Hi, next job: a flatbed delivery robot with a screen on a short column. Our customers are integrators and machine builders. They put their own racks, boxes and software on it and sell it on to workshops, stores and offices. I expect 300 a year and want parts and labour under €4,500 each. We're a sheet-metal shop. There's no money for moulds, and our welded frames come out up to 2 mm off.

It carries 100 kg at up to 1 m/s, for 8 hours laden on one charge, and goes back to its charger by itself. A 600 x 400 mm Euro crate must stand flat behind the column. Keep the deck under 250 mm, because people load it by hand, and the whole thing under 900 mm tall so it passes under benches. It has to turn on the spot in a 900 mm aisle. Two people lift it out of a van, so 60 kg at most. Floors are indoor and dry, but dusty, with dips and humps of 10 mm, door sills of 8 mm that it meets while rolling, and short 1:12 ramps that it climbs fully loaded.

It works among people, so it must see them and low boxes in its way. If someone hits stop or the power fails, it has to brake and stay put, on a ramp too. One person must still be able to push a dead one aside without tools. People will grab it by the head, so 250 N forwards or backwards up there mustn't break it, nor 200 N on the stop button. The user software is drawn for a 7 inch, 1,024 x 600 touch panel, and customers want 24 V at 10 A for their own equipment.

# The design

## What the load and the ramp ask

I budget 51 kg for the robot, so it weighs 151 kg laden, or 1,480 N. A 1:12 ramp pulls back with 1,480 x 0.083 = 123 N. Rolling drag at 2 % adds 30 N. On 140 mm tyres that is 153 / 2 x 0.07 = 5.4 N m a wheel. Top speed needs 136 rpm.

## Turning in the aisle under a low deck

| Choice | Sized at the limits | Result |
|---|---|---|
| Drive wheels in the middle, four castors | a 700 x 470 mm deck sweeps 778 mm | chosen |
| Drive wheels 250 mm behind the middle | the same deck sweeps about 1,240 mm | misses the 900 mm aisle |
| Battery flat, 130 mm high | deck at 213 mm | chosen |
| Battery on its side, 190 mm high | deck at 273 mm | over 250 mm |
| Tyres pressed down by springs alone | 160 N each; the ramp needs a friction of 0.48 | poor on dust |
| Tyres that share the payload | about 290 N each with the load centred; friction of 0.26 | chosen |

The column stands at the front edge and leans back 9 degrees. Behind its rearmost point 611 mm of deck remain for the 600 mm crate, whose rear corners overhang the rounded deck by about 4 mm.

## Keeping the drive wheels' grip on an uneven floor

On each side two milled aluminium arms turn on one pin, 185 mm behind the axle. The swing arm carries the drive wheel and the castor arm the rear castor. On a flat floor the swing arm's tail bears on the castor's pad, and both work as one rocker, so grip grows with the payload. In a dip the swing arm drops alone. Its spring gives 177 x 130 / 185 = 124 N at the tyre at first and 77 N at full drop, and wheel and arm add 36 N.

The arm drops 4.7 degrees, which is 15 mm at the tyre. It rises 5.3 degrees, or 17 mm, and the frame lifts 3 to 5 mm more, by the way the castors trail, so it follows a hump of at least 20 mm. A hard rubber stop just over each castor pad limits the deck's tilt to 0.6 degrees when the load stands at its rear end. On a level floor, with the load centred, the laden tyre bends the arm at its pivot bore by at most 290 x 185 / 3,510 = 15 MPa; the spring takes part of that back.

## Driving, holding and pushing

Between battery and tyre there are 74 mm, which must also hold the side plate and an arm. An in-line gearmotor doesn't fit there, so I buy hub motors complete with tyre, bearings, encoder and brake. That also saves assembly time.

| Per wheel | Needed | Available |
|---|---|---|
| Torque on the ramp | 5.4 N m | 5 rated, 9 peak |
| Brake torque to hold there | 4.3 N m | 12 N m |

The brakes are closed by springs, so a power failure applies them. For pushing, a latching lever behind each tyre lifts its brake by hand. Switches on both levers lie in series with the stop button, so the robot can't drive until both are back.

## Seeing feet and low boxes

A 270 degree lidar looks out of a slot under the deck. The wall behind it stays inside its blind quarter. Two depth cameras, 123 mm above the floor, look 36 degrees outward. Their 79 degree fields leave a narrowing wedge between them out to about 1.8 m. A third camera in the neck, tilted down 19 degrees, sees the floor there from about 0.47 m ahead of the deck. A low box closer than that would be missed, so two ultrasonic sensors in the skirt's front, 72 mm above the floor, watch the near middle. Notches in the front shelf let them pass when the shell is lowered on. Two more watch the way back, and an infrared receiver finds the charger.

## A head that people grab

250 N at 767 mm bends the column's root with 250 x 551 = 138 N m. Without its removable back, the section of 3 mm sides and 1.5 mm front carries this at about 85 MPa, against 235 MPa. The head's face stays 38 mm behind the deck's front edge, so the deck meets a wall before the head does.

## Sheet metal for 300 a year

| Pieces | Material | Process |
|---|---|---|
| Frame, deck beams | S235, 2 and 3 mm | laser, fold, weld, powder coat; the beams are screwed on |
| Skirt, sensor band, column front and back | DC01, 1.5 mm | laser, fold or roll, powder coat |
| Deck; column sides, foot and cap | S235, 2 to 6 mm; DC01 rim | laser, fold or roll, weld |
| Pivot pin | S355 | turned, welded in |
| Swing and castor arms | aluminium 6061-T6 | milled from flat bar, anodised |
| Shaft clamps; castor pads | C45; S235 | sawn; laser cut; zinc plated |
| Neck, head bezel, head back | PA12 | powder printed, painted |
| Board tray, lidar plate, display retainer | aluminium 5052-H32 | laser, anodised |
| Dock block, contacts | phenolic laminate, copper | milled; laser cut |
| Mat; windows | EPDM; acrylic | cut from sheet |

The cost aim and the lack of moulds decide the head: only its three curved pieces are printed, while frame, deck and body covers are sheet. Most folds have an inside radius of one thickness. Since welded frames come out 2 mm off, whatever is screwed across the frame has slots: M6 screws get 3 mm of play each way along a 12 x 9 mm slot, under thick washers. The mass limit speaks for 1.5 mm covers and aluminium arms.

## Power and wires

The battery holds 38.4 V x 25 Ah = 960 Wh. At 116 W, 8 hours take 928 Wh. A converter gives 24 V at 16 A to an outlet at the rear, through its own 20 A fuse. There is no fan; slots in the rear band let warm air out.

Wires run in saddles beside the battery. The head's four cables part at one keyed plug inside the column, so column or deck lifts off without cutting a tie.

## Order of assembly and service

1. Weld and coat frame, covers, deck and column.
2. Hang the arms on the pin, then fit hub motors and castors.
3. Fit driver, computer, board tray, battery and lidar from above.
4. Lower skirt and band on as one wired shell, then screw on the deck beams.
5. Fit the deck with column and head, join the plug, close the column's back.

For service, four screws through the mat free the deck once the plug is parted. The board tray then lifts out between the beams.

## Check against the brief

- **100 kg:** to be tested. By estimate all wheels stay down with the load's centre up to 190 mm behind the axle and 200 mm above the mat; beyond that some may lift when it accelerates.
- **1 m/s:** met, 136 rpm on 140 mm tyres against the motors' 150 W / 5 N m = 30 rad/s, or 286 rpm.
- **8 hours:** missed with an aged pack or a loaded outlet, since only 3 % is spare; with a new pack and nothing on the outlet, to be tested. With 10 A drawn throughout, it lasts 960 / (116 + 264) = 2.5 hours, the converter's loss included. A larger pack must cover ageing and the safety scanners, which will draw more than the 4 W now to spare, at a cost in mass and room, and the battery's bay is full now; for how many hours must the outlet give 10 A?
- **Return to the charger:** to be tested. The rear feet will stand out past the dock contacts, so the charger must reach in between them, and the rear scanner's field must shrink while the robot backs in.
- **Euro crate:** met, 611 x 470 mm of deck for 600 x 400 mm.
- **Deck, height, turning:** met, 213, 791 and 778 mm against 250, 900 and 900 without the anti-tip feet; with them, turning must be checked again. The screen's middle is only 701 mm up, so people look down at it.
- **60 kg:** to be tested. I budget 51 kg, but summed by piece it comes nearer 54 kg; the first robot gets weighed. The feet, the scanners and the larger pack must share the 6 kg left; a pack for 10 A through all 8 hours would alone add about 18 kg.
- **Dips and humps:** the drive wheels follow 15 and 20 mm against 10, but beside the tyres the brakes hang only 70 - 60 = 10 mm above the floor, and the wheels' covers 70 - 63 = 7 mm. A 10 mm hump passing just beside a tyre touches them: missed there until brakes and covers are smaller or the tyres larger. The front castors are unsprung, so one may hang over a dip; how far the laden robot then rocks must be worked out.
- **8 mm sills:** to be tested; I expect 10 mm at 0.5 m/s. From rest, laden, it climbs only about 3.5 mm.
- **1:12 ramp:** met for short climbs only, 5.4 N m against 9 peak. It needs 8 % more than the rated torque, and about 13 % if the robot grows to 60 kg, so the motors' thermistors limit it. At the ramp's foot the tyres are pressed down by their springs alone, so grip on dust there is to be tested; if they slip, stronger springs are needed.
- **Stop and hold:** holding on a plane ramp is met, 343 N against 123 N, where the tyres find a friction of 123 / 580 = 0.21; at the ramp's foot it is to be tested. Stopping distance is to be tested, about 0.3 m expected on the level and more down a ramp.
- **Pushing by hand:** two levers and no tools, and rolling drag is only about 30 N laden on the level. The levers' hand force isn't specified, so whether one person can press them under the skirt's edge is to be tested.
- **Seeing people and low boxes:** missed, because no sensor is specified as safety rated. Safety-rated scanners must watch both ways of travel and open the stop chain, which asks for a larger slot in front and a new one at the rear, where computer and service panel must make room. Their type, places and fields have to be worked out from the measured stopping distance. How well the front ultrasonic sensors find a low box in the near middle is to be tested.
- **250 N on the head:** missed, because the empty robot tips over first. The column's sheet holds; its joint to the deck and the printed neck and head are to be tested. When the robot is pushed back, its nose lifts from about 85 N by estimate, and with the castors trailed outward it tips at about 500 x 306 / 767 = 200 N, trailed inward at 500 x 246 / 767 = 160 N. Anti-tip feet front and rear must reach at least 250 x 767 / 500 = 384 mm from the axle, and further the more ground clearance they need for sills and ramps. Whether they then still turn within 900 mm must be checked.
- **200 N on the stop button:** to be tested.
- **7 inch panel:** met by a 1,024 x 600 display; the opening is 155 x 87 mm.
- **24 V, 10 A:** met by the converter's rating of 16 A; its heat, without a fan, is to be tested.
- **Dust:** to be tested. The motors are sealed and the brake discs shrouded, but the vents leave the circuit boards open to it; they may need a protective coating.
- **Customers' racks:** missed, the deck has no fixing points yet. They must be added, in a pattern that I need from you.
- **€4,500:** not costed. Bought hub motors, folded sheet and no moulds serve it. The safety scanners will strain it. Parts and labour at 300 a year must be priced with them before release.

The model that follows doesn't have the feet, the scanners, the larger pack, the racks' fixing points and the clearance beside the tyres yet, and can't be released for building before they are in it. The pack's size waits for your answer on the outlet, and the fixing points wait for your pattern.

design.py (build123d, millimetres) builds the pieces and their assembly, and ends with product, the parts list, where each made piece names the folder of its shop programs. Its other words: bodies: what moves as one, the first standing still; joins: how the copies of a body hold; joints: a tree, each at 0 in the pose drawn; stops: copies that meet at the end of a range; rolls: how it runs on the floor; springs: their two ends; cables: drawn only; order: each copy with the way it comes from, and how far; show: about six seconds of the product at work; along: threaded on before the wire is fixed; carries: the load of its use; yearly: how many are made in a year; spec: the ratings, loads, sizes and flows of such a product; drives: what moves each axis; tools: tool points with their payload. Part 1 of 4:

FILE: design.py
"""Flatbed delivery robot, 100 kg: two braked hub motors on sprung arms, four castors, a lidar slot and a screen column.

x is to the robot's left, y to its rear, z up; the origin is on the floor under the drive axle.
Frame, arms, covers and deck share that origin; every other piece has its own.
"""
import math

from build123d import *


SIDES, NAMES = (1, -1), ("left", "right")
FRAME_T, PLATE_T, COVER_T = 3, 2, 1.5  # sheet thicknesses; each is bent at a radius of one thickness
CLEAR = {3: 3.4, 4: 4.5, 5: 5.5, 6: 6.6}  # clearance holes, ISO 273
CLINCH = {3: (4.2, 6.3, 1.5), 4: (5.4, 7.9, 2), 5: (6.4, 8.7, 2), 6: (8.7, 11, 4)}  # clinch nuts: hole, body, height
COUNTERSINK = {3: 6.72, 4: 8.96, 6: 13.44}  # ISO 10642
STANDOFF = {3: 4.2, 4: 7.1, 6: 8.7}  # clinch standoffs: hole
WASHER, THICK_WASHER = (6.4, 12, 1.6), {4: (4.3, 12, 1.6), 6: (6.4, 17, 3)}  # ISO 7089 M6; DIN 7349
PLAY_SLOT = {4: (8.5, 6), 6: (12, 9)}  # what is screwed across the welded frame has 2.25 or 3 of play each way, under a thick washer
FOAM, FOAM_SET = (16, 86, 4), 2.7  # pads on battery and display, squeezed by a third
GROMMET_HOLE, GROMMET_D, GROMMET_BORE = 20, 25, 15
SADDLE, SADDLE_T, SADDLE_L = (22, 17), 1.5, 20  # window, wall and foot of the wire saddles

# Skirt
BODY_W, BODY_L, BODY_R = 450, 690, 78
SKIRT_Z, SKIRT_TOP = 57, 107.5
SKIRT_FRONT_SCREWS = [(s * 135, -327) for s in SIDES]  # they stand on the lidar's shelf and locate the shell
SKIRT_REAR_SCREWS, SKIRT_EAR = [(s * 98, 327) for s in SIDES], 26  # in slots
SKIRT_BOSS_D, SKIRT_BOSS_PILOT, SKIRT_BOSS_TAP = 16, (8.4, 1.5), 10  # each slot lies on a boss that is plug welded to the rear shelf from below
SKIRT_SCREWS = SKIRT_FRONT_SCREWS + SKIRT_REAR_SCREWS
WELL_W, WELL_FRONT, WELL_REAR, WELL_R = 404, -212, 320, 53  # opening in the skirt's top
ARCH_W, ARCH_L = 442, 160  # its widening for the tyres

# Sensor band and lidar slot
BAND_TOP = 141
BAND_H = BAND_TOP - COVER_T - SKIRT_TOP
NOSE_X, NOSE_Y = 59, -297
FACET_ANGLE, FACET_L, FACET_R = 36, 125, 5
CAMERA_AT, CAMERA_Z = 62, 15.5  # along the facet, and above the skirt
CAMERA_PLATE_W, CAMERA_PLATE_R, CAMERA_PLATE_GAP = 74, 3, 0.5
CAMERA_WINDOW = (45, 11)
CAMERA_FOOT_W, CAMERA_FOOT_L, CAMERA_BEND_W = 92, 17, 66
CAMERA_SCREWS = [(s * 39, -10.5) for s in SIDES]
LIDAR_Y, LIDAR_W, LIDAR_Z, LIDAR_BASE_H, LIDAR_HEAD_D, LIDAR_H = -268, 52, 102, 40, 36, 73
LIDAR_HOLES = 40  # square of its M3 holes
LIDAR_OPENING, LIDAR_WAY = LIDAR_W + 2.5, (38, 10)  # it lifts out with its sockets
LIDAR_PLATE, LIDAR_POSTS = (90, 64), (72, 46)
SLOT_X, SLOT_Y, SLOT_TOP = 72, -195, 176  # the wall behind the lidar lies in its blind 90 degrees
SLOT_END = SLOT_Y + BODY_W / 2 - SLOT_X + COVER_T
LUGS = [(s * 211, y) for y in (-150, 170) for s in SIDES]

# Rear: service panel, sensors, vents and dock contacts
PANEL, PANEL_OPENING, PANEL_SCREWS, PANEL_Z = (220, 54), (180, 36), (202, 34), 144
SWITCH_X, BUTTON_X, RECEIVER_X, OUTLET_X, CHARGE_X = 62, 28, 0, -30, -64
SONAR_X, SENSOR_L = 128, 22
FRONT_SONAR_X, FRONT_SONAR_Z, FRONT_SONAR_WAY = 46, 72, (28, 58)  # the same type in the skirt's front; notches in the shelf let them and their leads pass
SWITCH_CUT, SOCKET_D, OUTLET_D = (28.5, 22), 16, 20  # the charger's plug doesn't fit the outlet
VENT, VENT_PITCH, VENT_COUNT, VENT_Y = (36, 4), 11, 10, 170
DOCK_Z, DOCK, DOCK_BOSS, DOCK_R, DOCK_SCREW_X = 82, (112, 30, 6), (86, 22, 4), 4, 50
CONTACT, CONTACT_X, CONTACT_SUNK = (34, 16, 4), 21, 2
CONTACT_SEAT = (CONTACT[0] + 0.3, CONTACT[1] + 0.3, 3.5)
SLEEVE_D, SLEEVE_HOLE, SLEEVE_FLANGE, SLEEVE_T = 8, 8.3, 12, 1.5  # the screw clamps contact, brass sleeve and terminal, metal on metal
SLEEVE_L = DOCK[2] + DOCK_BOSS[2] - CONTACT_SUNK + 0.2  # longer than the block is thick, which so bears no preload
TERMINAL_T, CONE_WASHER = 0.8, (4.3, 9, 1)  # DIN 6796 M4, drawn flat

# Deck
DECK_W, DECK_L, DECK_R = 470, 700, 86
RIM_Z, LIP_Z, DECK_TOP = 178, 201, 213
LIP_T, RIM_INSET, MAT_T = 3, 5, 3
DECK_Z = DECK_TOP - MAT_T - FRAME_T  # underside of the deck plate
DECK_SCREWS = [(s * 135, e * 175) for s in SIDES for e in (-1, 1)]
MAT_HOLE = 11
DECK_HOLE = 6.5  # the beams are set to a template of these four holes before their own screws are tightened
RIB_L, RIB_W, RIB_H, RIBS_Y = 244, 30, 15, (-70, 70, 215)
BRACE_W, BRACE_H = 150, 22  # channel from under the column to the first rib
BEAM_L, BEAM_X, BEAM_TOP_W, BEAM_FOOT_W = 600, 124, 19, 34  # the board tray lifts out between the beams
BEAM_SCREW_X, BEAM_SCREWS_Y = 148, (-75, 75, 190)
HARNESS_Z, BEAM_SADDLES_Y = (RIM_Z + DECK_Z) / 2, (-180, -275)  # the column's cables run along the right beam, above the lidar's plane

# Column
FOOT_W, FOOT_FRONT, FOOT_L, FOOT_T = 134, -346.5, 52, 6
FOOT_SCREWS = [(s * 59, -322) for s in SIDES]
FOOT_BOLTS = [(s * 30, -303) for s in SIDES]  # from below
WAY_Y, WAY, DECK_WAY = -326.5, (60, 28), (62, 30)  # one opening through foot, deck and brace, which passes the deck plug
COLUMN_W, COLUMN_Y, COLUMN_Z, COLUMN_TOP = 104, -345, DECK_Z + FRAME_T + FOOT_T, 610
COLUMN_D = 34
COLUMN_LEAN, COLUMN_NOD, COLUMN_RISE, COLUMN_R = 9, 5, 330, 320  # it leans back, then curves forward
BRIDGES, BRIDGE_H, BRIDGE_SCREW_X, COLUMN_SADDLE_X = (100, 260), 20, 35, 16
LINK_Y, LINK_Z = 18, 65  # the deck plug lies in the column; with the back off, fingers have 37 on each side of its ring
LINK_D, LINK_TAIL, LINK_NOSE, LINK_THREAD, LINK_RING, LINK_PLUG_L = 20, 18, 14, 7, (23, 14), 42
LINK_FLANGE_T, LINK_SCREWS = 2.5, [(s * 15, 0) for s in SIDES]
CAP_FRONT, CAP_L, CAP_WAY = 2.1, 30, (70, 22)  # plate in the column's top

# Neck
NECK_H, NECK_W0, NECK_W1, NECK_PROUD, NECK_LEAN = 31, 106, 110, 1, 19
NECK_WINDOW, NECK_WINDOW_Z, NECK_SLOT, NECK_SLOT_Z = (56, 14, 2), 15.2, (6.5, 1.8), 9.3
NECK_SCREW_X, NECK_SCREW_Z = 27.5, -12.5
NECK_HOLLOW, NECK_TONGUE, NECK_PAD, NECK_BACK_X, NECK_BACK_Z = 71, (66, 22), 5.5, 47, 13
SHELL_T, BOSS_D, INSERT_HOLE = 2.5, 8, 4

# Head
HEAD_W, HEAD_BACK_W, HEAD_H, HEAD_D, HEAD_R, HEAD_Y = 179, 183, 131, 44, 21, -312
HEAD_Z = COLUMN_TOP + NECK_H + HEAD_H / 2
SCREEN, SCREEN_Z = (155, 87), -5.5
DISPLAY, DISPLAY_Z, DISPLAY_PAD_X = (165, 100, 6), -4.5, 70  # 7 inch module
RETAINER_Y = SHELL_T + DISPLAY[2] + FOAM_SET
EYE, EYE_Z, EYE_DEPTH, LENSES = (31, 12), 51.5, 1.5, [(0, 6.5), (8.3, 4.6)]
EYE_SCREW_X, EYE_BOARD_Y, EYE_GLASS = 18, 7, 1
STOP_X, STOP_Y, STOP_D, STOP_CAP, STOP_RISE, STOP_TRAVEL = -37, 22, 12, 20, 19, 4
STOP_WALL, STOP_PAD_W = 5.5, 44
HEAD_BOLT_X, HEAD_BOLT_Y, HEAD_WAY, HEAD_WAY_Y = 42, 27, (44, 14), 28
HEAD_FLOOR, HEAD_FLOOR_X = 9, 33  # the floor is thick from the bolts outward
NUT_PLATE, NUT_SUNK = (14, 20, 6), 2  # their pockets keep the nut plates from turning
LID_SCREWS, LID_STEP = [(s * 56, e * 59) for e in SIDES for s in SIDES], 2
RETAINER_SCREWS = [(s * x, z) for x, z in ((70, 51), (27, -59)) for s in SIDES]
APP_BOARD, APP_HOLES, APP_AT, APP_POST = (100, 60), (92, 52), (10, -10), 6
SPEAKER_D, SPEAKER_AT = 36, (45, 30)

# Depth camera: one type, three places
DEPTH_BODY, DEPTH_FACE, DEPTH_EAR_X, DEPTH_EAR_Y, DEPTH_EAR_T = (50, 10, 16), (44, 10), 31, 1, 2
USB_SHELL, USB_GRIP, USB_SPRING = (8.3, 2.5, 6.5), (12, 9, 18), 0.04  # USB-C; the neck has room for an angled plug only

# Frame
FLOOR_Z, PAN_Y, SIDE_X = 40, 210, 123
FLOOR_TOP, WALL_X = FLOOR_Z + FRAME_T, SIDE_X + FRAME_T
SHELF_X, SHELF_Y0, SHELF_Y1 = 162, 217, 336
SHELF_RIB, SHELF_RIBS = (95, 37), [(s * x, e) for x, e in ((62, -1), (57, 1)) for s in SIDES]
TOWER_Y, TOWER_TOP, FLANGE_X = -95, RIM_Z, BEAM_X + BEAM_FOOT_W
SILL_TOP, CHEEK_TOP, SIDE_Y = 104, 135, 306  # the sill passes under the skirt's top, the cheek under the band's
CHEEK_Y, CHEEK_SLOT = -240, (14, 44)  # the cheek runs on past the front shelf's root, through a slot in the skirt's top
HORN_Y, HORN_TOP = 240, 126  # behind the tub the side plate runs on along the shelf, and carries the rear stop
LEAD_WINDOW, LEAD_X = (46, 24), 109
BRAKE_WAY = (135, 155)  # y and z of the brake lead's grommet
BULKHEAD_Y, BULKHEAD_TOP, GUSSET = -100, 130, 30
SADDLES_Y, SADDLE_Z = (-70, 58), 148

# Castors
CASTOR_X, CASTOR_Y = 117, 276
REAR_CASTOR_X, CASTOR_PAD_T, CASTOR_PAD_SCREWS = 162, 8, 36
CASTOR_D, CASTOR_W, CASTOR_H, CASTOR_TRAIL = 63, 25, 84, 30
CASTOR_PLATE, CASTOR_HOLES, CASTOR_T = (67, 77), (51.5, 61.5), 2.5
CASTOR_HUB, CASTOR_AXLE, CASTOR_RACE, CASTOR_RACE_H, CASTOR_CROWN = 28, 6, 46, 9, 30  # the tread is crowned, so that it swivels under load
CASTORS = [(s * x, y) for x, y in ((CASTOR_X, -CASTOR_Y), (REAR_CASTOR_X, CASTOR_Y)) for s in SIDES]
SHELF_TOP = CASTOR_H + FRAME_T

# Suspension: on each side two arms turn on one pin. The swing arm carries the drive wheel, and its spring keeps 160 N on the tyre. The castor arm carries the rear castor,
# 1.1 under a stop on the frame, so the frame stands on all four castors and a load at the deck's end tilts it 0.6 degrees. On a plane floor or slope the swing arm's
# tail bears on the castor pad and the two arms share the payload, which gives the laden tyre 290 N; into a dip the swing arm drops alone
TYRE_D, WHEEL_X = 140, 195
AXLE_Z = TYRE_D / 2
PIVOT_Y, PIVOT_Z = 185, 82.5
ARM_RISE, ARM_DROP, ARM_SETTLE = 5.3, 4.7, 0.6  # between the castors, the tyre follows a hump of 22 and a dip of 15
ARM_X, ARM_W, ARM_H, ARM_R = 142, 24, 35, 10
ARM_NOSE, ARM_NOSE_H, ARM_BLOCK, ARM_CRANK, ARM_TAIL, ARM_TAIL_H = -65, 9, -25, (203, 222, 232), 262, 20
CASTOR_ARM_TAIL = CASTOR_Y + 27
ARM_BOTTOM, ARM_TOP, TAIL_Z = PIVOT_Z - ARM_H / 2, PIVOT_Z + ARM_H / 2, CASTOR_H + CASTOR_PAD_T
TAIL_TOP = TAIL_Z + ARM_TAIL_H
PIN_BAR, PIN_D, PIN_PLAY, PIN_FLOAT, PIN_TAIL = 25, 20, 0.03, 0.15, 3  # f7 in the bushes
BUSH_D, BUSH_L, BUSH_FLANGE, BUSH_T = 23, 11.5, 30, 1.5  # in H7 seats
SHIM, CLIP_T, CLIP_GROOVE = (20, 28, 1), 1.2, (19, 1.3)  # DIN 988 and DIN 471
CASTOR_ARM_X = ARM_X + ARM_W + 2 * BUSH_T + SHIM[2]
INNER_SHIM_X, SHIM_X = [x + ARM_W / 2 + BUSH_T for x in (ARM_X, CASTOR_ARM_X)]
CLAMP, CLAMP_SCREW_Y, CLAMP_TAP = (20, 40, 10), 13.5, 17
SPRING_Y, SPRING_HOLE = 55, 12
SPRING_WIRE, SPRING_D, SPRING_COILS, SPRING_FREE, SPRING_L = 2.8, 23, 12, 88, 60  # 6.3 N/mm, 177 N
SEAT_SPIGOT, SEAT_T, CAP_T, CAP_CHAMFER, SPIGOT_L = 16.8, 2, 3, 1.5, 6
SPRING_Z = ARM_TOP + SEAT_T
ANGLE_W, ANGLE_L, ANGLE_H, ANGLE_Z = 34, 28, 28, SPRING_Z + SPRING_L + CAP_T + FRAME_T
BUFFER, BUFFER_Y, BUFFER_WEB_H = (20, 15), -45, 16
REAR_STOP, REAR_STOP_Y = (20, 8), 284  # its bracket is welded in a jig that locates in the pin's hole
REAR_STOP_Z = TAIL_Z + (REAR_STOP_Y + REAR_STOP[0] / 2 - PIVOT_Y) * math.tan(math.radians(ARM_SETTLE)) + REAR_STOP[1]


def swept(z, angle):
    """The height of the arm's face z at the buffers' front edge, with its nose swung up by angle."""
    return PIVOT_Z + (z - PIVOT_Z) / math.cos(math.radians(angle)) + (PIVOT_Y - BUFFER_Y + BUFFER[0] / 2) * math.tan(math.radians(angle))


BUFFER_HIGH, BUFFER_LOW = swept(ARM_TOP, ARM_RISE) + BUFFER[1], swept(ARM_TOP - ARM_NOSE_H, -ARM_DROP) - BUFFER[1]

# Hub motor, bought whole with tyre, encoder and brake: z runs outward from the tyre's middle, y down
BEARING = (15, 32, 9)  # 6002-2RS
BEARING_IN, BEARING_OUT = -15, 10
SHAFT_D, SHAFT_PLAY, SHAFT_END, SHAFT_BORE, SHAFT_FLAT = BEARING[0], 0.02, -67, 7, 6
COLLAR_D, SHOULDER_D = 22, 19
CARRIER_Z, CARRIER_WEB, CARRIER_END, CARRIER_BORE, CARRIER_FLANGE = -13, 2, 9, 50, 68
STATOR_ID, STATOR_D, STATOR_Z, STATOR_L, TEETH, POLES = 62, 96, -8, 20, 24, 20
AIR_GAP, MAGNET_T, ROTOR_D, ROTOR_Z, ROTOR_L = 0.5, 2.5, 108, -10, 24
RIM_D, RIM_IN, RIM_OUT, RIM_STEP_D, RIM_PCD, RIM_SCREWS, RIM_TAP = 122, -21, 20, 104, 115, 6, 8
LID_D, LID_T, HUB_BOSS_D, SPIGOT_H = 126, 4, 40, 2
SEAL, SEAL_SEAT = (15, 26, 7), 7.3
ENCODER_D, ENCODER_Z, ENCODER_H = 46, -18, 4  # a multipole ring, read across the air gap
HALL_R, HALL_ARC = 52.5, 130
BRAKE_D, BRAKE_T, BRAKE_GAP, BRAKE_DISC, BRAKE_SHROUD = 120, 11, 0.3, (80, 113, 2.7), 2.5
BRAKE_DISC_Z = RIM_IN - LID_T - BRAKE_DISC[2]
BRAKE_Z = BRAKE_DISC_Z - BRAKE_GAP - BRAKE_T / 2
BRAKE_SWITCH, BRAKE_SWITCH_ANGLE = (20, 22, 8), 35  # its box stands half out of the magnet
LEVER_RING, LEVER_L, LEVER_W, LEVER_T, LEVER_GRIP = 108, 100, 14, 3, (10, 48)  # hand release: its grip lies behind the tyre, just under the skirt's edge
LEVER_ANGLE, LEVER_THROW = 16, 12  # below the level; pressed down, it lifts the brake and stays in its detent

# Battery and electronics
BATTERY, PAD_T, LIP_H = (200, 190, 130), 3, 26
BATTERY_SOCKET_X, BATTERY_SOCKET_H, BATTERY_CAN_X = -15, 119, -30
BATTERY_Z = FLOOR_TOP + PLATE_T + PAD_T
STRAP_Z, STRAP_W, STRAP_FOOT_X, STRAP_FOOT_Z, STRAP_PAD_X = BATTERY_Z + BATTERY[2] + FOAM_SET, 90, 119, 166, 85
BRACKET_X, BRACKET_H = 104, 20
STRAP_SCREWS = [(s * 112, e * 30) for s in SIDES for e in SIDES]
DRIVER, DRIVER_Y, DRIVER_HOLES = (150, 96, 31), -153, (166, 60)
DRIVER_PLUGS = {"left": (50, 29), "right": (-50, 29), "supply": (54, -3), "signals": (0, -3), "resistor": (-46, -3), "can": (-50, -33)}
MOTOR_PLUG_D, PLUG_H = 13, 9  # the motors' round, keyed plugs pass the grommets
COMPUTER, COMPUTER_Y, COMPUTER_HOLES = (136, 96, 44), 265, (152, 76)  # on the rear shelf, its sockets open from above
CONVERTER, CONVERTER_AT, CONVERTER_HOLES = (80, 52, 32), (-50, 136), (92, 34)
CONTACTOR_AT, CONTACTOR_HOLES = (55, 140), (54, 0)
FUSE_X, FUSE_Y, FUSE_HOLES, FUSE_STUDS = 36, 204, (54, 0), 30
RESISTOR, RESISTOR_HOLES, RESISTOR_FOOT, RESISTOR_Z = (50, 15, 16), (39.7, 21.4), 2.5, 112
TRAY_Z, TRAY_Y, TRAY, TRAY_TONGUE = 120, 147, (2 * SIDE_X - 5, 96), (144, 214)  # it lies on brackets, 2.5 clear of each wall
TRAY_SCREWS = [(x, TRAY_Y + y) for x, y in STRAP_SCREWS]
BOARD_T, BOARD_POST = 1.6, 8
POWER_BOARD, POWER_HOLES = (200, 92), [(x, e * 41) for x in (-95, 0, 95) for e in SIDES]
CONTROL_BOARD, CONTROL_HOLES = (84, 76), [(s * 37, e * 33) for s in SIDES for e in SIDES]
POWER_PLUGS = {"battery": (22, 36), "service": (39, 39), "drive": (56, 36), "bus": (72, 39), "coil": (84, 39), "outlet": (-22, 36), "dock": (-50, 38), "charger": (-72, 38), "pack": (-90, 10),
               "computer": (78, -39), "control": (54, -39), "lidar": (32, -39), "driver": (17, -39), "head": (-52, -39), "stop": (-76, -39),
               **{name + " brake": (s * 95, BRAKE_WAY[0] - TRAY_Y) for s, name in zip(SIDES, NAMES)}}
CONTROL_PLUGS = {"power": (36.5, 11), "can": (36.5, -14), "serial": (-36.5, -11), "rear": (-36.5, 13), "front": (-36.5, -22), "battery": (-20, 32.5)}

UP = (Align.CENTER, Align.CENTER, Align.MIN)
DOWN = (Align.CENTER, Align.CENTER, Align.MAX)
BEHIND = (Align.CENTER, Align.MIN, Align.CENTER)
X, Y, Z = Vector(1, 0, 0), Vector(0, 1, 0), Vector(0, 0, 1)


def step(start, length, angle):
    return start[0] + length * math.cos(math.radians(angle)), start[1] + length * math.sin(math.radians(angle))


def mirrored(points):
    """A polyline and its mirror image, as one run from one side to the other."""
    return [*points, *[(-u, v) for u, v in points[::-1]]]


def beside(points, d):
    """The same polyline, d to its left."""
    ways = [(Vector(b) - Vector(a)).normalized() for a, b in zip(points, points[1:])]
    normals = [Vector(-w.Y, w.X) for w in ways]
    return [tuple(Vector(p) + (m + n) * (d / (1 + m.dot(n))))[:2] for p, m, n in zip(points, [normals[0], *normals], [*normals, normals[-1]])]


def strip(points, t, r=None):
    """Section of a sheet t thick that lies to the left of a polyline, bent at the inside radius r, or at one of r in each corner."""
    radii, other = r if isinstance(r, tuple) else [r or t] * len(points), beside(points, t)
    with BuildSketch() as section:
        Polygon(*points, *other[::-1], align=None)
        for before, corner, after, twin, r in zip(points, points[1:], points[2:], other[1:], radii):
            left = (Vector(corner) - Vector(before)).cross(Vector(after) - Vector(corner)).Z > 0
            fillet(section.vertices().sort_by_distance(corner)[0], r + t if left else r)
            fillet(section.vertices().sort_by_distance(twin)[0], r if left else r + t)
    return section.sketch


def half_hoop(w, l, r, start=0, t=COVER_T):
    """Section of a cover's wall from y = start round the rear, with rolled corners."""
    return strip(mirrored([(w / 2, start), (w / 2, l / 2)]), t, r - t)


def turned(*points):
    """Half section of a round piece, from (diameter, z) points."""
    with BuildSketch(Plane.XZ) as section:
        Polygon(*[(d / 2, z) for d, z in points], align=None)
    return section.sketch


def grid(pitch, centre=(0, 0)):
    return sorted({(centre[0] + s * pitch[0] / 2, centre[1] + e * pitch[1] / 2) for s in SIDES for e in SIDES})


def facing(point, way):
    """A place whose z points along way."""
    return Plane(origin=point, z_dir=way).location


def across(y):
    """The upright plane at y, seen from the front; it extrudes forward."""
    return Plane.XZ.offset(-y)


def facet(along):
    return step((NOSE_X, NOSE_Y), along, FACET_ANGLE)


SHOULDER_Y = facet(FACET_L)[1]
FACETS = [Location((s * facet(CAMERA_AT)[0], facet(CAMERA_AT)[1], SKIRT_TOP), (0, 0, s * FACET_ANGLE)) for s in SIDES]
KNEE = step((COLUMN_Y, COLUMN_Z), COLUMN_RISE, 90 - COLUMN_LEAN)
CROWN = step(KNEE, (COLUMN_TOP - KNEE[1]) / math.cos(math.radians(COLUMN_NOD)), 90 + COLUMN_NOD)
COLUMN_LOW, COLUMN_HIGH = Location((0, COLUMN_Y, COLUMN_Z), (-COLUMN_LEAN, 0, 0)), Location((0, *CROWN), (COLUMN_NOD, 0, 0))
NECK_FACE = Location((0, -NECK_PROUD - NECK_WINDOW_Z * math.tan(math.radians(NECK_LEAN)), NECK_WINDOW_Z), (NECK_LEAN, 0, 0))
FLOOR_SCREWS = [*grid(DRIVER_HOLES, (0, DRIVER_Y)), *grid(CONVERTER_HOLES, CONVERTER_AT)[::3], *grid(CONTACTOR_HOLES, CONTACTOR_AT)]
SHELF_SCREWS = grid(COMPUTER_HOLES, (0, COMPUTER_Y))
FUSE_SCREWS = [hole for s in SIDES for hole in grid(FUSE_HOLES, (s * FUSE_X, FUSE_Y))]
RESISTOR_SCREWS = grid(RESISTOR_HOLES, (0, RESISTOR_Z))[::3]
LIDAR_SCREWS = grid((LIDAR_HOLES, LIDAR_HOLES), (0, LIDAR_Y))
HEAD_BOLTS = [(s * HEAD_BOLT_X, HEAD_Y + HEAD_BOLT_Y) for s in SIDES]
CASTOR_SCREWS = [hole for castor in CASTORS for hole in grid(CASTOR_HOLES, castor)]
FRONT_CASTOR_SCREWS = [(x, y) for x, y in CASTOR_SCREWS if y < 0]
PAD_SCREWS = grid((0, CASTOR_PAD_SCREWS), (CASTOR_ARM_X - REAR_CASTOR_X, 0))
RIM_HOLES = [step((0, 0), RIM_PCD / 2, k * 360 / RIM_SCREWS) for k in range(RIM_SCREWS)]


def column_line(depth, below=0.0, above=0.0):
    """The column's side view from top to bottom, depth behind its front face, run on below and above."""
    return beside([step(CROWN, above, 90 + COLUMN_NOD), KNEE, step((COLUMN_Y, COLUMN_Z), -below, 90 - COLUMN_LEAN)], depth)


# Frame: a welded tub with a shelf for the front castors and one for the computer
def make_floor_pan():
    with BuildPart() as pan:
        extrude(Plane.YZ * strip(mirrored([(-SHELF_Y1, CASTOR_H), (-PAN_Y, CASTOR_H), (-PAN_Y, FLOOR_Z)]), FRAME_T), amount=SHELF_X, both=True)
        with BuildSketch():
            RectangleRounded(2 * SIDE_X, 2 * SHELF_Y1, 8)
            with Locations((0, -(SHELF_Y0 + SHELF_Y1) / 2)):
                RectangleRounded(2 * SHELF_X, SHELF_Y1 - SHELF_Y0, 8)
            with Locations((0, SHELF_Y1)):  # way for the dock block
                RectangleRounded(DOCK[0] + 12, 36, 6, mode=Mode.SUBTRACT)
            with Locations(*[(s * FRONT_SONAR_X, -SHELF_Y1) for s in SIDES]):  # way for the front sonars
                RectangleRounded(*FRONT_SONAR_WAY, 6, mode=Mode.SUBTRACT)
            for places, d in ((FRONT_CASTOR_SCREWS, CLINCH[6][0]), (SKIRT_SCREWS, STANDOFF[6]), (grid(LIDAR_POSTS, (0, LIDAR_Y)), STANDOFF[4]), (FLOOR_SCREWS + SHELF_SCREWS, CLINCH[4][0])):
                with Locations(*places):
                    Circle(d / 2, mode=Mode.SUBTRACT)
            with Locations(*LIDAR_SCREWS):  # a key reaches the lidar's screws from below
                Circle(4, mode=Mode.SUBTRACT)
        extrude(amount=SHELF_TOP, mode=Mode.INTERSECT)
    return pan.part


def make_side_plate_left():
    sill = [(-PAN_Y, FLOOR_Z), (-PAN_Y, SHELF_TOP), (-SIDE_Y, SHELF_TOP), (-SIDE_Y, SILL_TOP)]
    cheek = [(CHEEK_Y, SILL_TOP), (CHEEK_Y + 40, CHEEK_TOP), (TOWER_Y - 28, CHEEK_TOP)]
    tower = [(TOWER_Y, TOWER_TOP - 19), (TOWER_Y, TOWER_TOP + 1), (PAN_Y, TOWER_TOP + 1), (PAN_Y, TOWER_TOP - 24)]
    horn = [(SIDE_Y, HORN_TOP), (SIDE_Y, CASTOR_H), (HORN_Y, CASTOR_H), (PAN_Y, FLOOR_Z)]
    with BuildPart() as plate:
        extrude(Plane.XZ * strip([(WALL_X, FLOOR_Z), (WALL_X, TOWER_TOP - FRAME_T), (FLANGE_X, TOWER_TOP - FRAME_T)], FRAME_T), amount=SIDE_Y, both=True)
        with BuildSketch(Plane.YZ) as outline:
            Polygon(*sill, *cheek, *tower, *horn, align=None)
            fillet(outline.vertices().filter_by(lambda v: SILL_TOP - 1 < v.Y < TOWER_TOP and v.X > 1 - SIDE_Y), 22)
            with Locations((0, AXLE_Z)):  # the motor lead rises and falls in this window
                SlotOverall(*LEAD_WINDOW, rotation=90, mode=Mode.SUBTRACT)
            with Locations((PIVOT_Y, PIVOT_Z)):
                Circle(PIN_BAR / 2 + 0.1, mode=Mode.SUBTRACT)
            with Locations(BRAKE_WAY):
                Circle(GROMMET_HOLE / 2, mode=Mode.SUBTRACT)
        extrude(amount=FLANGE_X, mode=Mode.INTERSECT)
        with Locations(*[(BEAM_SCREW_X, y, TOWER_TOP) for y in BEAM_SCREWS_Y]):
            Hole(CLINCH[6][0] / 2, FRAME_T)
        with Locations((ARM_X, SPRING_Y, TOWER_TOP)):  # a key reaches the spring cap's screw
            Hole(6.5, FRAME_T)
    return plate.part


def make_side_plate_right():
    with BuildPart() as plate:
        mirror(make_side_plate_left(), about=Plane.YZ)
    return plate.part


def make_front_bulkhead():
    with BuildPart() as wall:
        with BuildSketch(across(BULKHEAD_Y)) as outline:
            with Locations((0, FLOOR_TOP)):
                Rectangle(2 * SIDE_X, BULKHEAD_TOP - FLOOR_TOP, align=(Align.CENTER, Align.MIN))
            chamfer(outline.vertices().group_by(Axis.Y)[0], 5)  # these corners clear the side plates' welds
        extrude(amount=FRAME_T)
        with Locations(*[facing((s * LEAD_X, BULKHEAD_Y, AXLE_Z), Y) for s in SIDES]):
            Hole(GROMMET_HOLE / 2)
        with Locations(*[facing((x, BULKHEAD_Y, z), Y) for x, z in RESISTOR_SCREWS]):
            Hole(1.5)  # M3
    return wall.part


def make_shelf_rib():
    length, depth = SHELF_RIB
    with BuildPart() as rib:
        with BuildSketch(Plane.YZ):
            Polygon((5, 0), (0, -5), (0, -depth), (6, -depth), (length, -5), (length, 0), align=None)
        extrude(amount=FRAME_T / 2, both=True)
    return rib.part


def make_flange_gusset():
    with BuildPart() as gusset:
        with BuildSketch(Plane.XZ):
            Polygon((5, 0), (0, -5), (0, -GUSSET), (5, -GUSSET), (GUSSET, -5), (GUSSET, 0), align=None)
        extrude(amount=FRAME_T / 2, both=True)
    return gusset.part


def make_spring_angle():
    with BuildPart() as angle:
        extrude(Plane.XZ * strip([(ANGLE_L, 0), (0, 0), (0, -ANGLE_H)], FRAME_T), amount=ANGLE_W / 2, both=True)
        fillet(angle.edges().filter_by(Axis.Z).group_by(Axis.X)[-1], 4)
        with Locations((ARM_X - WALL_X, 0, 0)):
            Hole(CLEAR[6] / 2, FRAME_T)
    return angle.part


def make_buffer_bracket():
    with BuildPart() as bracket:
        extrude(Plane.YZ * strip(mirrored([(-ANGLE_W / 2, BUFFER_WEB_H), (-ANGLE_W / 2, 0)]), FRAME_T), amount=ANGLE_L)
        chamfer(bracket.edges().filter_by(Axis.Y).group_by(Axis.Z)[-1].group_by(Axis.X)[-1], 5)
        with Locations((ARM_X - WALL_X, 0, 0)):
            Hole(CLINCH[6][0] / 2)
    return bracket.part


def boss_section():
    """(diameter, z) from the pilot in the shelf to the face under the skirt's top."""
    (d, length), top = SKIRT_BOSS_PILOT, SKIRT_TOP - COVER_T - SHELF_TOP
    return [(d - 1, -length), (d, 0.5 - length), (d, 0), (SKIRT_BOSS_D, 0), (SKIRT_BOSS_D, top - 0.3), (SKIRT_BOSS_D - 0.6, top)]


def make_skirt_boss():
    top = boss_section()[-1][1]
    with BuildPart() as boss:
        revolve(turned((0, -SKIRT_BOSS_PILOT[1]), *boss_section(), (0, top)), Axis.Z)
        with Locations((0, 0, top)):
            Hole(3, SKIRT_BOSS_TAP)  # M6
    return boss.part


def make_battery_tray():
    side, end = [size / 2 + 0.5 + PLATE_T for size in BATTERY[:2]]
    with BuildPart() as tray:
        for plane, lip, width in ((Plane.YZ, end, BATTERY[0] - 20), (Plane.XZ, side, STRAP_W)):
            extrude(plane * strip(mirrored([(-lip, LIP_H), (-lip, 0)]), PLATE_T), amount=width / 2, both=True)
        fillet(tray.edges().group_by(Axis.Z)[-1].group_by(SortBy.LENGTH)[0], 5)
    return tray.part


def make_strap_bracket():
    with BuildPart() as bracket:
        extrude(Plane.XZ * strip([(SIDE_X, -BRACKET_H), (SIDE_X, 0), (BRACKET_X, 0)], PLATE_T), amount=STRAP_W / 2, both=True)
        fillet(bracket.edges().filter_by(Axis.Z).group_by(Axis.X)[0], 4)
        with Locations(*STRAP_SCREWS[:2]):
            Hole(CLINCH[4][0] / 2)
    return bracket.part


def make_battery_strap():
    leg = BATTERY[0] / 2 + 0.5
    with BuildPart() as strap:
        extrude(Plane.XZ * strip(mirrored([(-STRAP_FOOT_X, STRAP_FOOT_Z), (-leg, STRAP_FOOT_Z), (-leg, STRAP_Z)]), COVER_T), amount=STRAP_W / 2, both=True)
        fillet(strap.edges().filter_by(Axis.Z).filter_by(lambda e: abs(e.center().X) > STRAP_FOOT_X - 1), 4)
        with BuildSketch(Plane.XY.offset(STRAP_FOOT_Z)):
            with Locations(*STRAP_SCREWS):
                SlotOverall(*PLAY_SLOT[4])
        extrude(amount=COVER_T, mode=Mode.SUBTRACT)
        with Locations(*CONTROL_HOLES):
            Hole(STANDOFF[3] / 2)
    return strap.part


def make_battery_pad():
    with BuildPart() as pad:
        with BuildSketch():
            RectangleRounded(BATTERY[0] - 20, BATTERY[1] - 10, 6)
        extrude(amount=PAD_T)
    return pad.part


def make_foam_pad():
    with BuildPart() as pad:
        with BuildSketch():
            RectangleRounded(*FOAM[:2], 3)
        extrude(amount=FOAM[2])
    return pad.part


def make_board_tray():
    with BuildPart() as tray:
        with BuildSketch(Plane.XY.offset(TRAY_Z)):
            with Locations((0, TRAY_Y)):
                RectangleRounded(*TRAY, 5)
                RectangleRounded(TRAY_TONGUE[0], TRAY_TONGUE[1] - TRAY_Y, 5, align=(Align.CENTER, Align.MIN))  # for the fuses
                with Locations(*POWER_HOLES):
                    Circle(STANDOFF[3] / 2, mode=Mode.SUBTRACT)
            with Locations(*TRAY_SCREWS):
                SlotOverall(*PLAY_SLOT[4], mode=Mode.SUBTRACT)
            with Locations(*FUSE_SCREWS):
                Circle(CLINCH[4][0] / 2, mode=Mode.SUBTRACT)
        extrude(amount=PLATE_T)
    return tray.part


def make_lidar_plate():
    with BuildPart() as plate:
        with BuildSketch():
            RectangleRounded(*LIDAR_PLATE, 6)
            with Locations(*grid(LIDAR_POSTS)):
                Circle(CLEAR[4] / 2, mode=Mode.SUBTRACT)
            with GridLocations(LIDAR_HOLES, LIDAR_HOLES, 2, 2):
                Circle(CLEAR[3] / 2, mode=Mode.SUBTRACT)
        extrude(amount=-PLATE_T)
    return plate.part


def make_deck_beam():
    with BuildPart() as beam:
        extrude(Plane.XZ * strip([(BEAM_X + BEAM_TOP_W, DECK_Z), (BEAM_X, DECK_Z), (BEAM_X, TOWER_TOP), (FLANGE_X, TOWER_TOP)], FRAME_T), amount=BEAM_L / 2, both=True)
        with Locations(*[(x, y, DECK_Z) for x, y in DECK_SCREWS if x > 0]):
            Hole(CLINCH[5][0] / 2, FRAME_T)
        with BuildSketch(Plane.XY.offset(TOWER_TOP)):
            with Locations(*{(BEAM_SCREW_X, e * y) for y in BEAM_SCREWS_Y for e in SIDES}):  # one pattern serves both sides
                SlotOverall(*PLAY_SLOT[6])
        extrude(amount=FRAME_T, mode=Mode.SUBTRACT)
    return beam.part


# Suspension
def tail_outline(end):
    """(y, z, radius) of an arm, clockwise from its tail to under the pivot."""
    return [(end, TAIL_TOP, ARM_R), (end, TAIL_Z, 2), (ARM_CRANK[2], TAIL_Z, ARM_R), (ARM_CRANK[0], ARM_BOTTOM, ARM_R)]


def swing_arm_outline():
    nose = ARM_TOP - ARM_NOSE_H
    return [(ARM_NOSE, nose, 2), (ARM_NOSE, ARM_TOP, 2), (ARM_CRANK[0], ARM_TOP, ARM_R), (ARM_CRANK[1], TAIL_TOP, ARM_R), *tail_outline(ARM_TAIL),
            (ARM_BLOCK, ARM_BOTTOM, 2), (ARM_BLOCK, nose, ARM_R)]


def castor_arm_outline():
    return [(PIVOT_Y - ARM_H / 2, TAIL_TOP, ARM_R), *tail_outline(CASTOR_ARM_TAIL), (PIVOT_Y - ARM_H / 2, ARM_BOTTOM, ARM_R)]


def arm_profile(corners):
    with BuildSketch(Plane.YZ) as profile:
        Polygon(*[corner[:2] for corner in corners], align=None)
        for y, z, r in corners:
            fillet(profile.vertices().sort_by_distance((y, z))[0], r)
        with Locations((PIVOT_Y, PIVOT_Z)):
            Circle(BUSH_D / 2, mode=Mode.SUBTRACT)
    return profile.sketch


def bush_mouths(arm):
    return arm.edges().filter_by(GeomType.CIRCLE).filter_by(lambda e: abs(e.radius - BUSH_D / 2) < 0.01)


def make_swing_arm():
    with BuildPart() as arm:
        extrude(arm_profile(swing_arm_outline()), amount=ARM_W / 2, both=True)
        chamfer(bush_mouths(arm), 1)
        with BuildSketch(Plane.YZ):
            with Locations((0, ARM_BOTTOM)):  # it rides on the motor's shaft in this seat
                SlotCenterToCenter(2 * (AXLE_Z - ARM_BOTTOM), SHAFT_D, rotation=90)
        extrude(amount=ARM_W / 2, both=True, mode=Mode.SUBTRACT)
        with Locations((0, SPRING_Y, ARM_TOP)):
            Hole(SPRING_HOLE / 2, SPIGOT_L + 1)
        with Locations(*[facing((0, e * CLAMP_SCREW_Y, ARM_BOTTOM), -Z) for e in SIDES]):
            Hole(3, CLAMP_TAP)  # M6
    return arm.part


def make_castor_arm():
    with BuildPart() as arm:
        extrude(arm_profile(castor_arm_outline()), amount=ARM_W / 2, both=True)
        chamfer(bush_mouths(arm), 1)
        with Locations(*[(0, CASTOR_Y + y) for _, y in PAD_SCREWS]):
            Hole(3)  # M6
    return arm.part


def make_shaft_clamp():
    with BuildPart() as clamp:
        Box(*CLAMP, align=DOWN)
        with GridLocations(0, 2 * CLAMP_SCREW_Y, 1, 2):
            Hole(CLEAR[6] / 2)
    return clamp.part


def make_castor_pad():
    with BuildPart() as pad:
        with BuildSketch():
            RectangleRounded(*CASTOR_PLATE, 6)
        extrude(amount=CASTOR_PAD_T)
        with Locations(*grid(CASTOR_HOLES)):
            Hole(3)  # M6
        with Locations(*[facing((x, y, 0), -Z) for x, y in PAD_SCREWS]):
            CounterSinkHole(CLEAR[6] / 2, COUNTERSINK[6] / 2, counter_sink_angle=90)
    return pad.part


def pin_section():
    """(diameter, z) of one end, from the tip to the shoulder; z = 0 is the pin's middle."""
    d, (root, width) = PIN_D - PIN_PLAY, CLIP_GROOVE
    shoulder, groove = ARM_X - ARM_W / 2 - BUSH_T - PIN_FLOAT, SHIM_X + SHIM[2]
    tip = groove + width + PIN_TAIL
    return [(d - 2, tip), (d, tip - 1), (d, groove + width), (root, groove + width), (root, groove), (d, groove), (d, shoulder), (PIN_BAR, shoulder)]


def make_pivot_pin():  # it runs through both side plates and ties them
    with BuildPart() as pin:
        revolve(turned((0, 0), (0, pin_section()[0][1]), *pin_section(), (PIN_BAR, 0)), Axis.Z)
        mirror(about=Plane.XY)
    return pin.part


def seat_section():
    """(diameter, z) from the spigot in the arm to the one in the spring."""
    fit = SPRING_HOLE - 0.1
    return [(fit - 1, -SPIGOT_L), (fit, 0.5 - SPIGOT_L), (fit, 0), (SPRING_D, 0), (SPRING_D, SEAT_T), (SEAT_SPIGOT, SEAT_T), (SEAT_SPIGOT, SEAT_T + 3), (SEAT_SPIGOT - 2, SEAT_T + 4)]


def make_spring_seat():
    with BuildPart() as seat:
        revolve(turned((0, -SPIGOT_L), *seat_section(), (0, seat_section()[-1][1])), Axis.Z)
    return seat.part


def cap_section():
    return [(SEAT_SPIGOT - 2, -SPIGOT_L), (SEAT_SPIGOT, 1 - SPIGOT_L), (SEAT_SPIGOT, 0), (SPRING_D, 0), (SPRING_D, CAP_T - CAP_CHAMFER), (SPRING_D - 2 * CAP_CHAMFER, CAP_T)]


def make_spring_cap():
    with BuildPart() as cap:
        revolve(turned((0, -SPIGOT_L), *cap_section(), (0, CAP_T)), Axis.Z)
        Hole(3)  # M6
    return cap.part


def make_spring():
    with BuildPart() as spring:
        Cylinder(SPRING_D / 2, SPRING_L, align=UP)
        Hole(SPRING_D / 2 - SPRING_WIRE)
    return spring.part


def bare_board(size, holes):
    with BuildSketch() as outline:
        RectangleRounded(*size, 3)
        with Locations(*holes):
            Circle(1.6, mode=Mode.SUBTRACT)
    return outline.sketch


def make_power_board():
    with BuildPart() as board:
        extrude(bare_board(POWER_BOARD, POWER_HOLES), amount=BOARD_T)
    return board.part


def make_control_board():
    with BuildPart() as board:
        extrude(bare_board(CONTROL_BOARD, CONTROL_HOLES), amount=BOARD_T)
    return board.part


# Skirt
def make_skirt_front():
    with BuildPart() as wall:
        extrude(Location((0, 0, SKIRT_Z), (0, 0, 180)) * half_hoop(BODY_W, BODY_L, BODY_R), amount=SKIRT_TOP - COVER_T - SKIRT_Z)
        with BuildSketch(across(COVER_T - BODY_L / 2)):  # for the front sonars
            with Locations((0, FRONT_SONAR_Z)):
                with GridLocations(2 * FRONT_SONAR_X, 0, 2, 1):
                    Circle(SOCKET_D / 2 + 0.15)
        extrude(amount=COVER_T, mode=Mode.SUBTRACT)
    return wall.part


def make_skirt_rear():
    with BuildPart() as wall:
        extrude(Pos(Z=SKIRT_Z) * half_hoop(BODY_W, BODY_L, BODY_R), amount=SKIRT_TOP - COVER_T - SKIRT_Z)
        with BuildSketch(across(BODY_L / 2)):  # for the dock block
            with Locations((0, DOCK_Z)):
                RectangleRounded(DOCK_BOSS[0] + 0.6, DOCK_BOSS[1] + 0.6, DOCK_R + 0.3)
                with GridLocations(2 * DOCK_SCREW_X, 0, 2, 1):
                    Circle(CLEAR[4] / 2)
        extrude(amount=COVER_T, mode=Mode.SUBTRACT)
    return wall.part


def make_skirt_top():
    with BuildPart() as top:
        with BuildSketch(Plane.XY.offset(SKIRT_TOP)):
            RectangleRounded(BODY_W, BODY_L, BODY_R)
            with Locations((0, (WELL_FRONT + WELL_REAR) / 2)):
                RectangleRounded(WELL_W, WELL_REAR - WELL_FRONT, WELL_R, mode=Mode.SUBTRACT)
            with Locations(*[(s * (SIDE_X + FRAME_T / 2), WELL_FRONT) for s in SIDES]):  # for the side plates' cheeks
                Rectangle(*CHEEK_SLOT, mode=Mode.SUBTRACT)
            RectangleRounded(ARCH_W, ARCH_L, 8, mode=Mode.SUBTRACT)
            with Locations((0, LIDAR_Y)):
                RectangleRounded(LIDAR_OPENING, LIDAR_OPENING, 4, mode=Mode.SUBTRACT)
            with Locations((0, (LIDAR_Y + WELL_FRONT) / 2)):  # way for the lidar's socket
                Rectangle(LIDAR_WAY[0], WELL_FRONT - LIDAR_Y + 2, mode=Mode.SUBTRACT)
            with Locations(*[Pos(Z=-SKIRT_TOP) * place for place in FACETS]):
                with Locations((0, -COVER_T - 0.1)):
                    RectangleRounded(CAMERA_PLATE_W + 2 * CAMERA_PLATE_GAP, 20, 0.5, align=(Align.CENTER, Align.MIN), mode=Mode.SUBTRACT)
                with Locations(*CAMERA_SCREWS):
                    Circle(CLEAR[3] / 2, mode=Mode.SUBTRACT)
            with Locations(*SKIRT_FRONT_SCREWS):
                Circle(CLEAR[6] / 2, mode=Mode.SUBTRACT)
            with Locations(*SKIRT_REAR_SCREWS):
                Circle(SKIRT_EAR / 2)
                SlotOverall(*PLAY_SLOT[6], rotation=90, mode=Mode.SUBTRACT)
            with Locations(*LUGS):
                Circle(CLEAR[4] / 2, mode=Mode.SUBTRACT)
        extrude(amount=-COVER_T)
    return top.part


def make_dock_block():
    with BuildPart() as block:
        Box(*DOCK, align=DOWN)
        with BuildSketch():
            RectangleRounded(*DOCK_BOSS[:2], DOCK_R)
        extrude(amount=DOCK_BOSS[2])
        with BuildSketch(Plane.XY.offset(DOCK_BOSS[2])):
            with GridLocations(2 * CONTACT_X, 0, 2, 1):
                RectangleRounded(*CONTACT_SEAT)
        extrude(amount=-CONTACT_SUNK, mode=Mode.SUBTRACT)
        for x, d in ((CONTACT_X, SLEEVE_HOLE), (DOCK_SCREW_X, CLEAR[4])):
            with GridLocations(2 * x, 0, 2, 1):
                Hole(d / 2)
    return block.part


def make_dock_contact():
    with BuildPart() as contact:
        with BuildSketch():
            RectangleRounded(*CONTACT[:2], 3.5)
        extrude(amount=-CONTACT[2])
        CounterSinkHole(CLEAR[4] / 2, COUNTERSINK[4] / 2, counter_sink_angle=90)
    return contact.part


def sleeve_section():
    """(diameter, z) from the end at the contact to the flange."""
    return [(SLEEVE_D - 0.6, SLEEVE_L), (SLEEVE_D, SLEEVE_L - 0.3), (SLEEVE_D, 0), (SLEEVE_FLANGE, 0), (SLEEVE_FLANGE, -SLEEVE_T)]


def make_contact_sleeve():
    with BuildPart() as sleeve:
        revolve(turned((0, SLEEVE_L), *sleeve_section(), (0, -SLEEVE_T)), Axis.Z)
        Hole(CLEAR[4] / 2)
    return sleeve.part


# Sensor band
def make_band_nose():
    x, y = facet(CAMERA_AT - CAMERA_PLATE_W / 2 - CAMERA_PLATE_GAP)
    with BuildPart() as nose:
        extrude(Pos(Z=SKIRT_TOP) * strip(mirrored([(-x, y), (-NOSE_X, NOSE_Y)]), COVER_T, FACET_R), amount=BAND_H)
    return nose.part


def make_band_shoulder():
    line = [facet(CAMERA_AT + CAMERA_PLATE_W / 2 + CAMERA_PLATE_GAP), facet(FACET_L), (BODY_W / 2, SHOULDER_Y), (BODY_W / 2, SLOT_END)]
    with BuildPart() as shoulder:
        extrude(strip(line, COVER_T, (FACET_R, COVER_T)), amount=BAND_H / 2, both=True)
    return shoulder.part


def make_band_top():
    half = [(NOSE_X, NOSE_Y), facet(FACET_L), (BODY_W / 2, SHOULDER_Y), (BODY_W / 2, SLOT_END), (BODY_W / 2 - 2, SLOT_END), (SLOT_X - 2, SLOT_Y + 4.5)]
    with BuildPart() as top:
        with BuildSketch(Plane.XY.offset(BAND_TOP)) as outline:
            Polygon(*mirrored(half), align=None)
            for (x, y), r in zip(half, (FACET_R + COVER_T, FACET_R, 2 * COVER_T)):
                fillet([outline.vertices().sort_by_distance((s * x, y))[0] for s in SIDES], r)
            with Locations((0, LIDAR_Y)):
                RectangleRounded(LIDAR_OPENING, LIDAR_OPENING, 4, mode=Mode.SUBTRACT)
            with Locations((0, LIDAR_Y + LIDAR_W / 2)):
                RectangleRounded(LIDAR_WAY[0], 2 * LIDAR_WAY[1], 3, mode=Mode.SUBTRACT)
        extrude(amount=-COVER_T)
    return top.part


def make_slot_wall():
    with BuildPart() as wall:
        extrude(Pos(Z=BAND_TOP) * strip(mirrored([(-BODY_W / 2, SLOT_END - COVER_T), (-SLOT_X, SLOT_Y)]), COVER_T), amount=SLOT_TOP - BAND_TOP)
    return wall.part

def make_band_rear():  # behind the slot the band rises to the deck
    with BuildPart() as wall:
        extrude(Pos(Z=SKIRT_TOP) * half_hoop(BODY_W, BODY_L, BODY_R, SLOT_END), amount=SLOT_TOP - SKIRT_TOP)
        with BuildSketch(across(BODY_L / 2)):
            with Locations((0, PANEL_Z)):
                RectangleRounded(*PANEL_OPENING, 5)
                with Locations(*grid(PANEL_SCREWS)):
                    Circle(CLEAR[4] / 2)
                with GridLocations(2 * SONAR_X, 0, 2, 1):
                    Circle(SOCKET_D / 2 + 0.15)
        extrude(amount=COVER_T, mode=Mode.SUBTRACT)
        with BuildSketch(Plane.YZ):  # air comes in by the wheels and leaves here
            with Locations((VENT_Y, PANEL_Z)):
                with GridLocations(VENT_PITCH, 0, VENT_COUNT, 1):
                    SlotOverall(*VENT, rotation=90)
        extrude(amount=BODY_W, both=True, mode=Mode.SUBTRACT)
    return wall.part


def make_band_lug():
    wall = BODY_W / 2 - COVER_T - LUGS[0][0]
    with BuildPart() as lug:
        extrude(Plane.XZ * strip([(-8, 0), (wall, 0), (wall, 18)], COVER_T), amount=12, both=True)
        Hole(CLINCH[4][0] / 2)
    return lug.part


def make_camera_plate():
    with BuildPart() as plate:
        with BuildSketch(across(COVER_T)):
            with Locations((0, BAND_H / 2)):
                RectangleRounded(CAMERA_PLATE_W, BAND_H - 2 * CAMERA_PLATE_GAP, CAMERA_PLATE_R)
        extrude(amount=COVER_T)
        extrude(Plane.YZ * strip([(0, CAMERA_Z), (0, -COVER_T), (-CAMERA_FOOT_L, -COVER_T)], COVER_T), amount=CAMERA_BEND_W / 2, both=True)
        with BuildSketch(Plane.XY.offset(-COVER_T)):  # the foot lies under the skirt's top
            with Locations((0, -CAMERA_FOOT_L)):
                RectangleRounded(CAMERA_FOOT_W, CAMERA_FOOT_L - 3 * COVER_T, 3, align=(Align.CENTER, Align.MIN))
        extrude(amount=-COVER_T)
        with Locations(*CAMERA_SCREWS):
            Hole(CLINCH[3][0] / 2)
        with BuildSketch(across(COVER_T)):
            with Locations((0, CAMERA_Z)):
                SlotOverall(*CAMERA_WINDOW)
        extrude(amount=COVER_T, mode=Mode.SUBTRACT)
    return plate.part


def make_service_panel():
    with BuildPart() as panel:
        with BuildSketch():
            RectangleRounded(*PANEL, 4)
            with Locations(*grid(PANEL_SCREWS)):
                Circle(CLINCH[4][0] / 2, mode=Mode.SUBTRACT)
            with Locations((SWITCH_X, 0)):
                Rectangle(*SWITCH_CUT, mode=Mode.SUBTRACT)
            for x, d in ((BUTTON_X, SOCKET_D), (RECEIVER_X, SOCKET_D), (OUTLET_X, OUTLET_D), (CHARGE_X, SOCKET_D)):
                with Locations((x, 0)):
                    Circle(d / 2 + 0.15, mode=Mode.SUBTRACT)
        extrude(amount=-COVER_T)
    return panel.part


# Deck
def make_deck_plate():
    with BuildPart() as plate:
        with BuildSketch(Plane.XY.offset(DECK_Z)):
            RectangleRounded(DECK_W - 2 * LIP_T, DECK_L - 2 * LIP_T, DECK_R - LIP_T)
            for places, d in ((DECK_SCREWS, DECK_HOLE), (FOOT_SCREWS, CLEAR[5]), (FOOT_BOLTS, CLEAR[6])):
                with Locations(*places):
                    Circle(d / 2, mode=Mode.SUBTRACT)
            with Locations((0, WAY_Y)):  # the plug holds its cables clear of this edge
                SlotOverall(*DECK_WAY, mode=Mode.SUBTRACT)
        extrude(amount=FRAME_T)
    return plate.part


def make_deck_lip():
    with BuildPart() as lip:
        extrude(Pos(Z=LIP_Z) * half_hoop(DECK_W, DECK_L, DECK_R, t=LIP_T), amount=DECK_TOP - LIP_Z)
    return lip.part


def make_deck_rim():
    with BuildPart() as rim:
        extrude(Pos(Z=RIM_Z) * half_hoop(DECK_W - 2 * RIM_INSET, DECK_L - 2 * RIM_INSET, DECK_R - RIM_INSET), amount=DECK_Z - RIM_Z)
    return rim.part


def make_deck_rib():
    with BuildPart() as rib:
        extrude(Plane.YZ * strip(mirrored([(RIB_W / 2, -RIB_H), (RIB_W / 2, 0)]), PLATE_T), amount=RIB_L / 2, both=True)
    return rib.part


def make_column_brace():
    front, rear = RIM_INSET + COVER_T - DECK_L / 2, RIBS_Y[0] - RIB_W / 2
    with BuildPart() as brace:
        extrude(across(rear) * strip(mirrored([(BRACE_W / 2, DECK_Z - BRACE_H), (BRACE_W / 2, DECK_Z)]), FRAME_T), amount=rear - front)
        with BuildSketch(Plane.XY.offset(DECK_Z)):
            with Locations((0, front)):
                RectangleRounded(DECK_WAY[0], 2 * (WAY_Y - front) + DECK_WAY[1], 14)
            with Locations(*FOOT_SCREWS):
                Circle(CLINCH[5][0] / 2)
            with Locations(*FOOT_BOLTS):
                Circle(CLEAR[6] / 2)
        extrude(amount=-FRAME_T, mode=Mode.SUBTRACT)
    return brace.part


def make_deck_mat():
    edge = LIP_T + 0.3
    with BuildPart() as mat:
        with BuildSketch(Plane.XY.offset(DECK_TOP)):
            RectangleRounded(DECK_W - 2 * edge, DECK_L - 2 * edge, DECK_R - edge)
            with Locations((0, FOOT_FRONT)):
                RectangleRounded(FOOT_W + 0.6, 2 * FOOT_L + 0.6, 6.3, mode=Mode.SUBTRACT)
            with Locations(*DECK_SCREWS):
                Circle(MAT_HOLE / 2, mode=Mode.SUBTRACT)
        extrude(amount=-MAT_T)
    return mat.part


# Column
def make_column_foot():
    with BuildPart() as foot:
        with BuildSketch(Plane.XY.offset(COLUMN_Z)):
            with Locations((0, FOOT_FRONT + FOOT_L / 2)):
                RectangleRounded(FOOT_W, FOOT_L, 6)
            with Locations((0, WAY_Y)):
                SlotOverall(*WAY, mode=Mode.SUBTRACT)
            with Locations(*FOOT_SCREWS):
                Circle(CLEAR[5] / 2, mode=Mode.SUBTRACT)
            with Locations(*FOOT_BOLTS):
                Circle(3, mode=Mode.SUBTRACT)  # M6
        extrude(amount=-FOOT_T)
    return foot.part


def make_column_front():
    with BuildPart() as front:
        extrude(Plane.YZ * strip(column_line(0, -0.25, -0.15), COVER_T, COLUMN_R), amount=COLUMN_W / 2, both=True)
        with Locations(*[COLUMN_HIGH * facing((s * NECK_SCREW_X, 0, NECK_SCREW_Z), -Y) for s in SIDES]):
            Hole(CLEAR[3] / 2, 2 * COVER_T)
    return front.part


def make_column_side():
    with BuildPart() as side:
        with BuildSketch(Plane.YZ):
            add(strip(column_line(COVER_T, 10, 10), COLUMN_D - 2 * COVER_T, COLUMN_R + COVER_T))
            with Locations((COLUMN_Y, COLUMN_Z)):
                Rectangle(DECK_L, COLUMN_TOP - COLUMN_Z, align=(Align.CENTER, Align.MIN), mode=Mode.INTERSECT)
        extrude(amount=FRAME_T / 2, both=True)
    return side.part


def make_column_bridge():
    with BuildPart() as bridge:
        with BuildSketch(Plane.XZ):
            Rectangle(COLUMN_W - 2 * FRAME_T, BRIDGE_H)
            with GridLocations(2 * BRIDGE_SCREW_X, 0, 2, 1):
                Circle(2, mode=Mode.SUBTRACT)  # M4
        extrude(amount=FOOT_T)
    return bridge.part


def make_socket_tab():  # the socket slides in from behind with its cables on
    with BuildPart() as tab:
        with BuildSketch():
            with Locations((0, COLUMN_D / 2)):
                Rectangle(COLUMN_W - 2 * FRAME_T, CAP_L)
            with Locations((0, COLUMN_D)):
                SlotCenterToCenter(2 * (COLUMN_D - LINK_Y), LINK_D + 0.4, rotation=90, mode=Mode.SUBTRACT)
        extrude(amount=FRAME_T)
        with Locations(*[(x, LINK_Y) for x, _ in LINK_SCREWS]):
            Hole(1.5)  # M3
    return tab.part


def make_column_cap():
    with BuildPart() as cap:
        with BuildSketch(Plane.XY.offset(COLUMN_TOP)):
            with Locations((0, CROWN[0] + CAP_FRONT)):
                Rectangle(COLUMN_W - 2 * FRAME_T, CAP_L, align=(Align.CENTER, Align.MIN))
                RectangleRounded(CAP_WAY[0], 2 * CAP_WAY[1], 6, mode=Mode.SUBTRACT)
            with Locations(*HEAD_BOLTS):
                Circle(CLEAR[6] / 2, mode=Mode.SUBTRACT)
        extrude(amount=-FOOT_T)
    return cap.part


def make_column_back():  # it closes the neck too
    inside = COLUMN_D - COVER_T
    with BuildPart() as back:
        extrude(Plane.YZ * strip(column_line(inside, -6, NECK_H - 3.5), COVER_T, COLUMN_R + inside), amount=COLUMN_W / 2, both=True)
        with Locations(*[COLUMN_LOW * facing((s * BRIDGE_SCREW_X, COLUMN_D, z), Y) for z in BRIDGES for s in SIDES]):
            Hole(CLEAR[4] / 2, 2 * COVER_T)
        with Locations(*[COLUMN_HIGH * facing((s * NECK_BACK_X, COLUMN_D, NECK_BACK_Z), Y) for s in SIDES]):
            Hole(CLEAR[3] / 2, 2 * COVER_T)
    return back.part
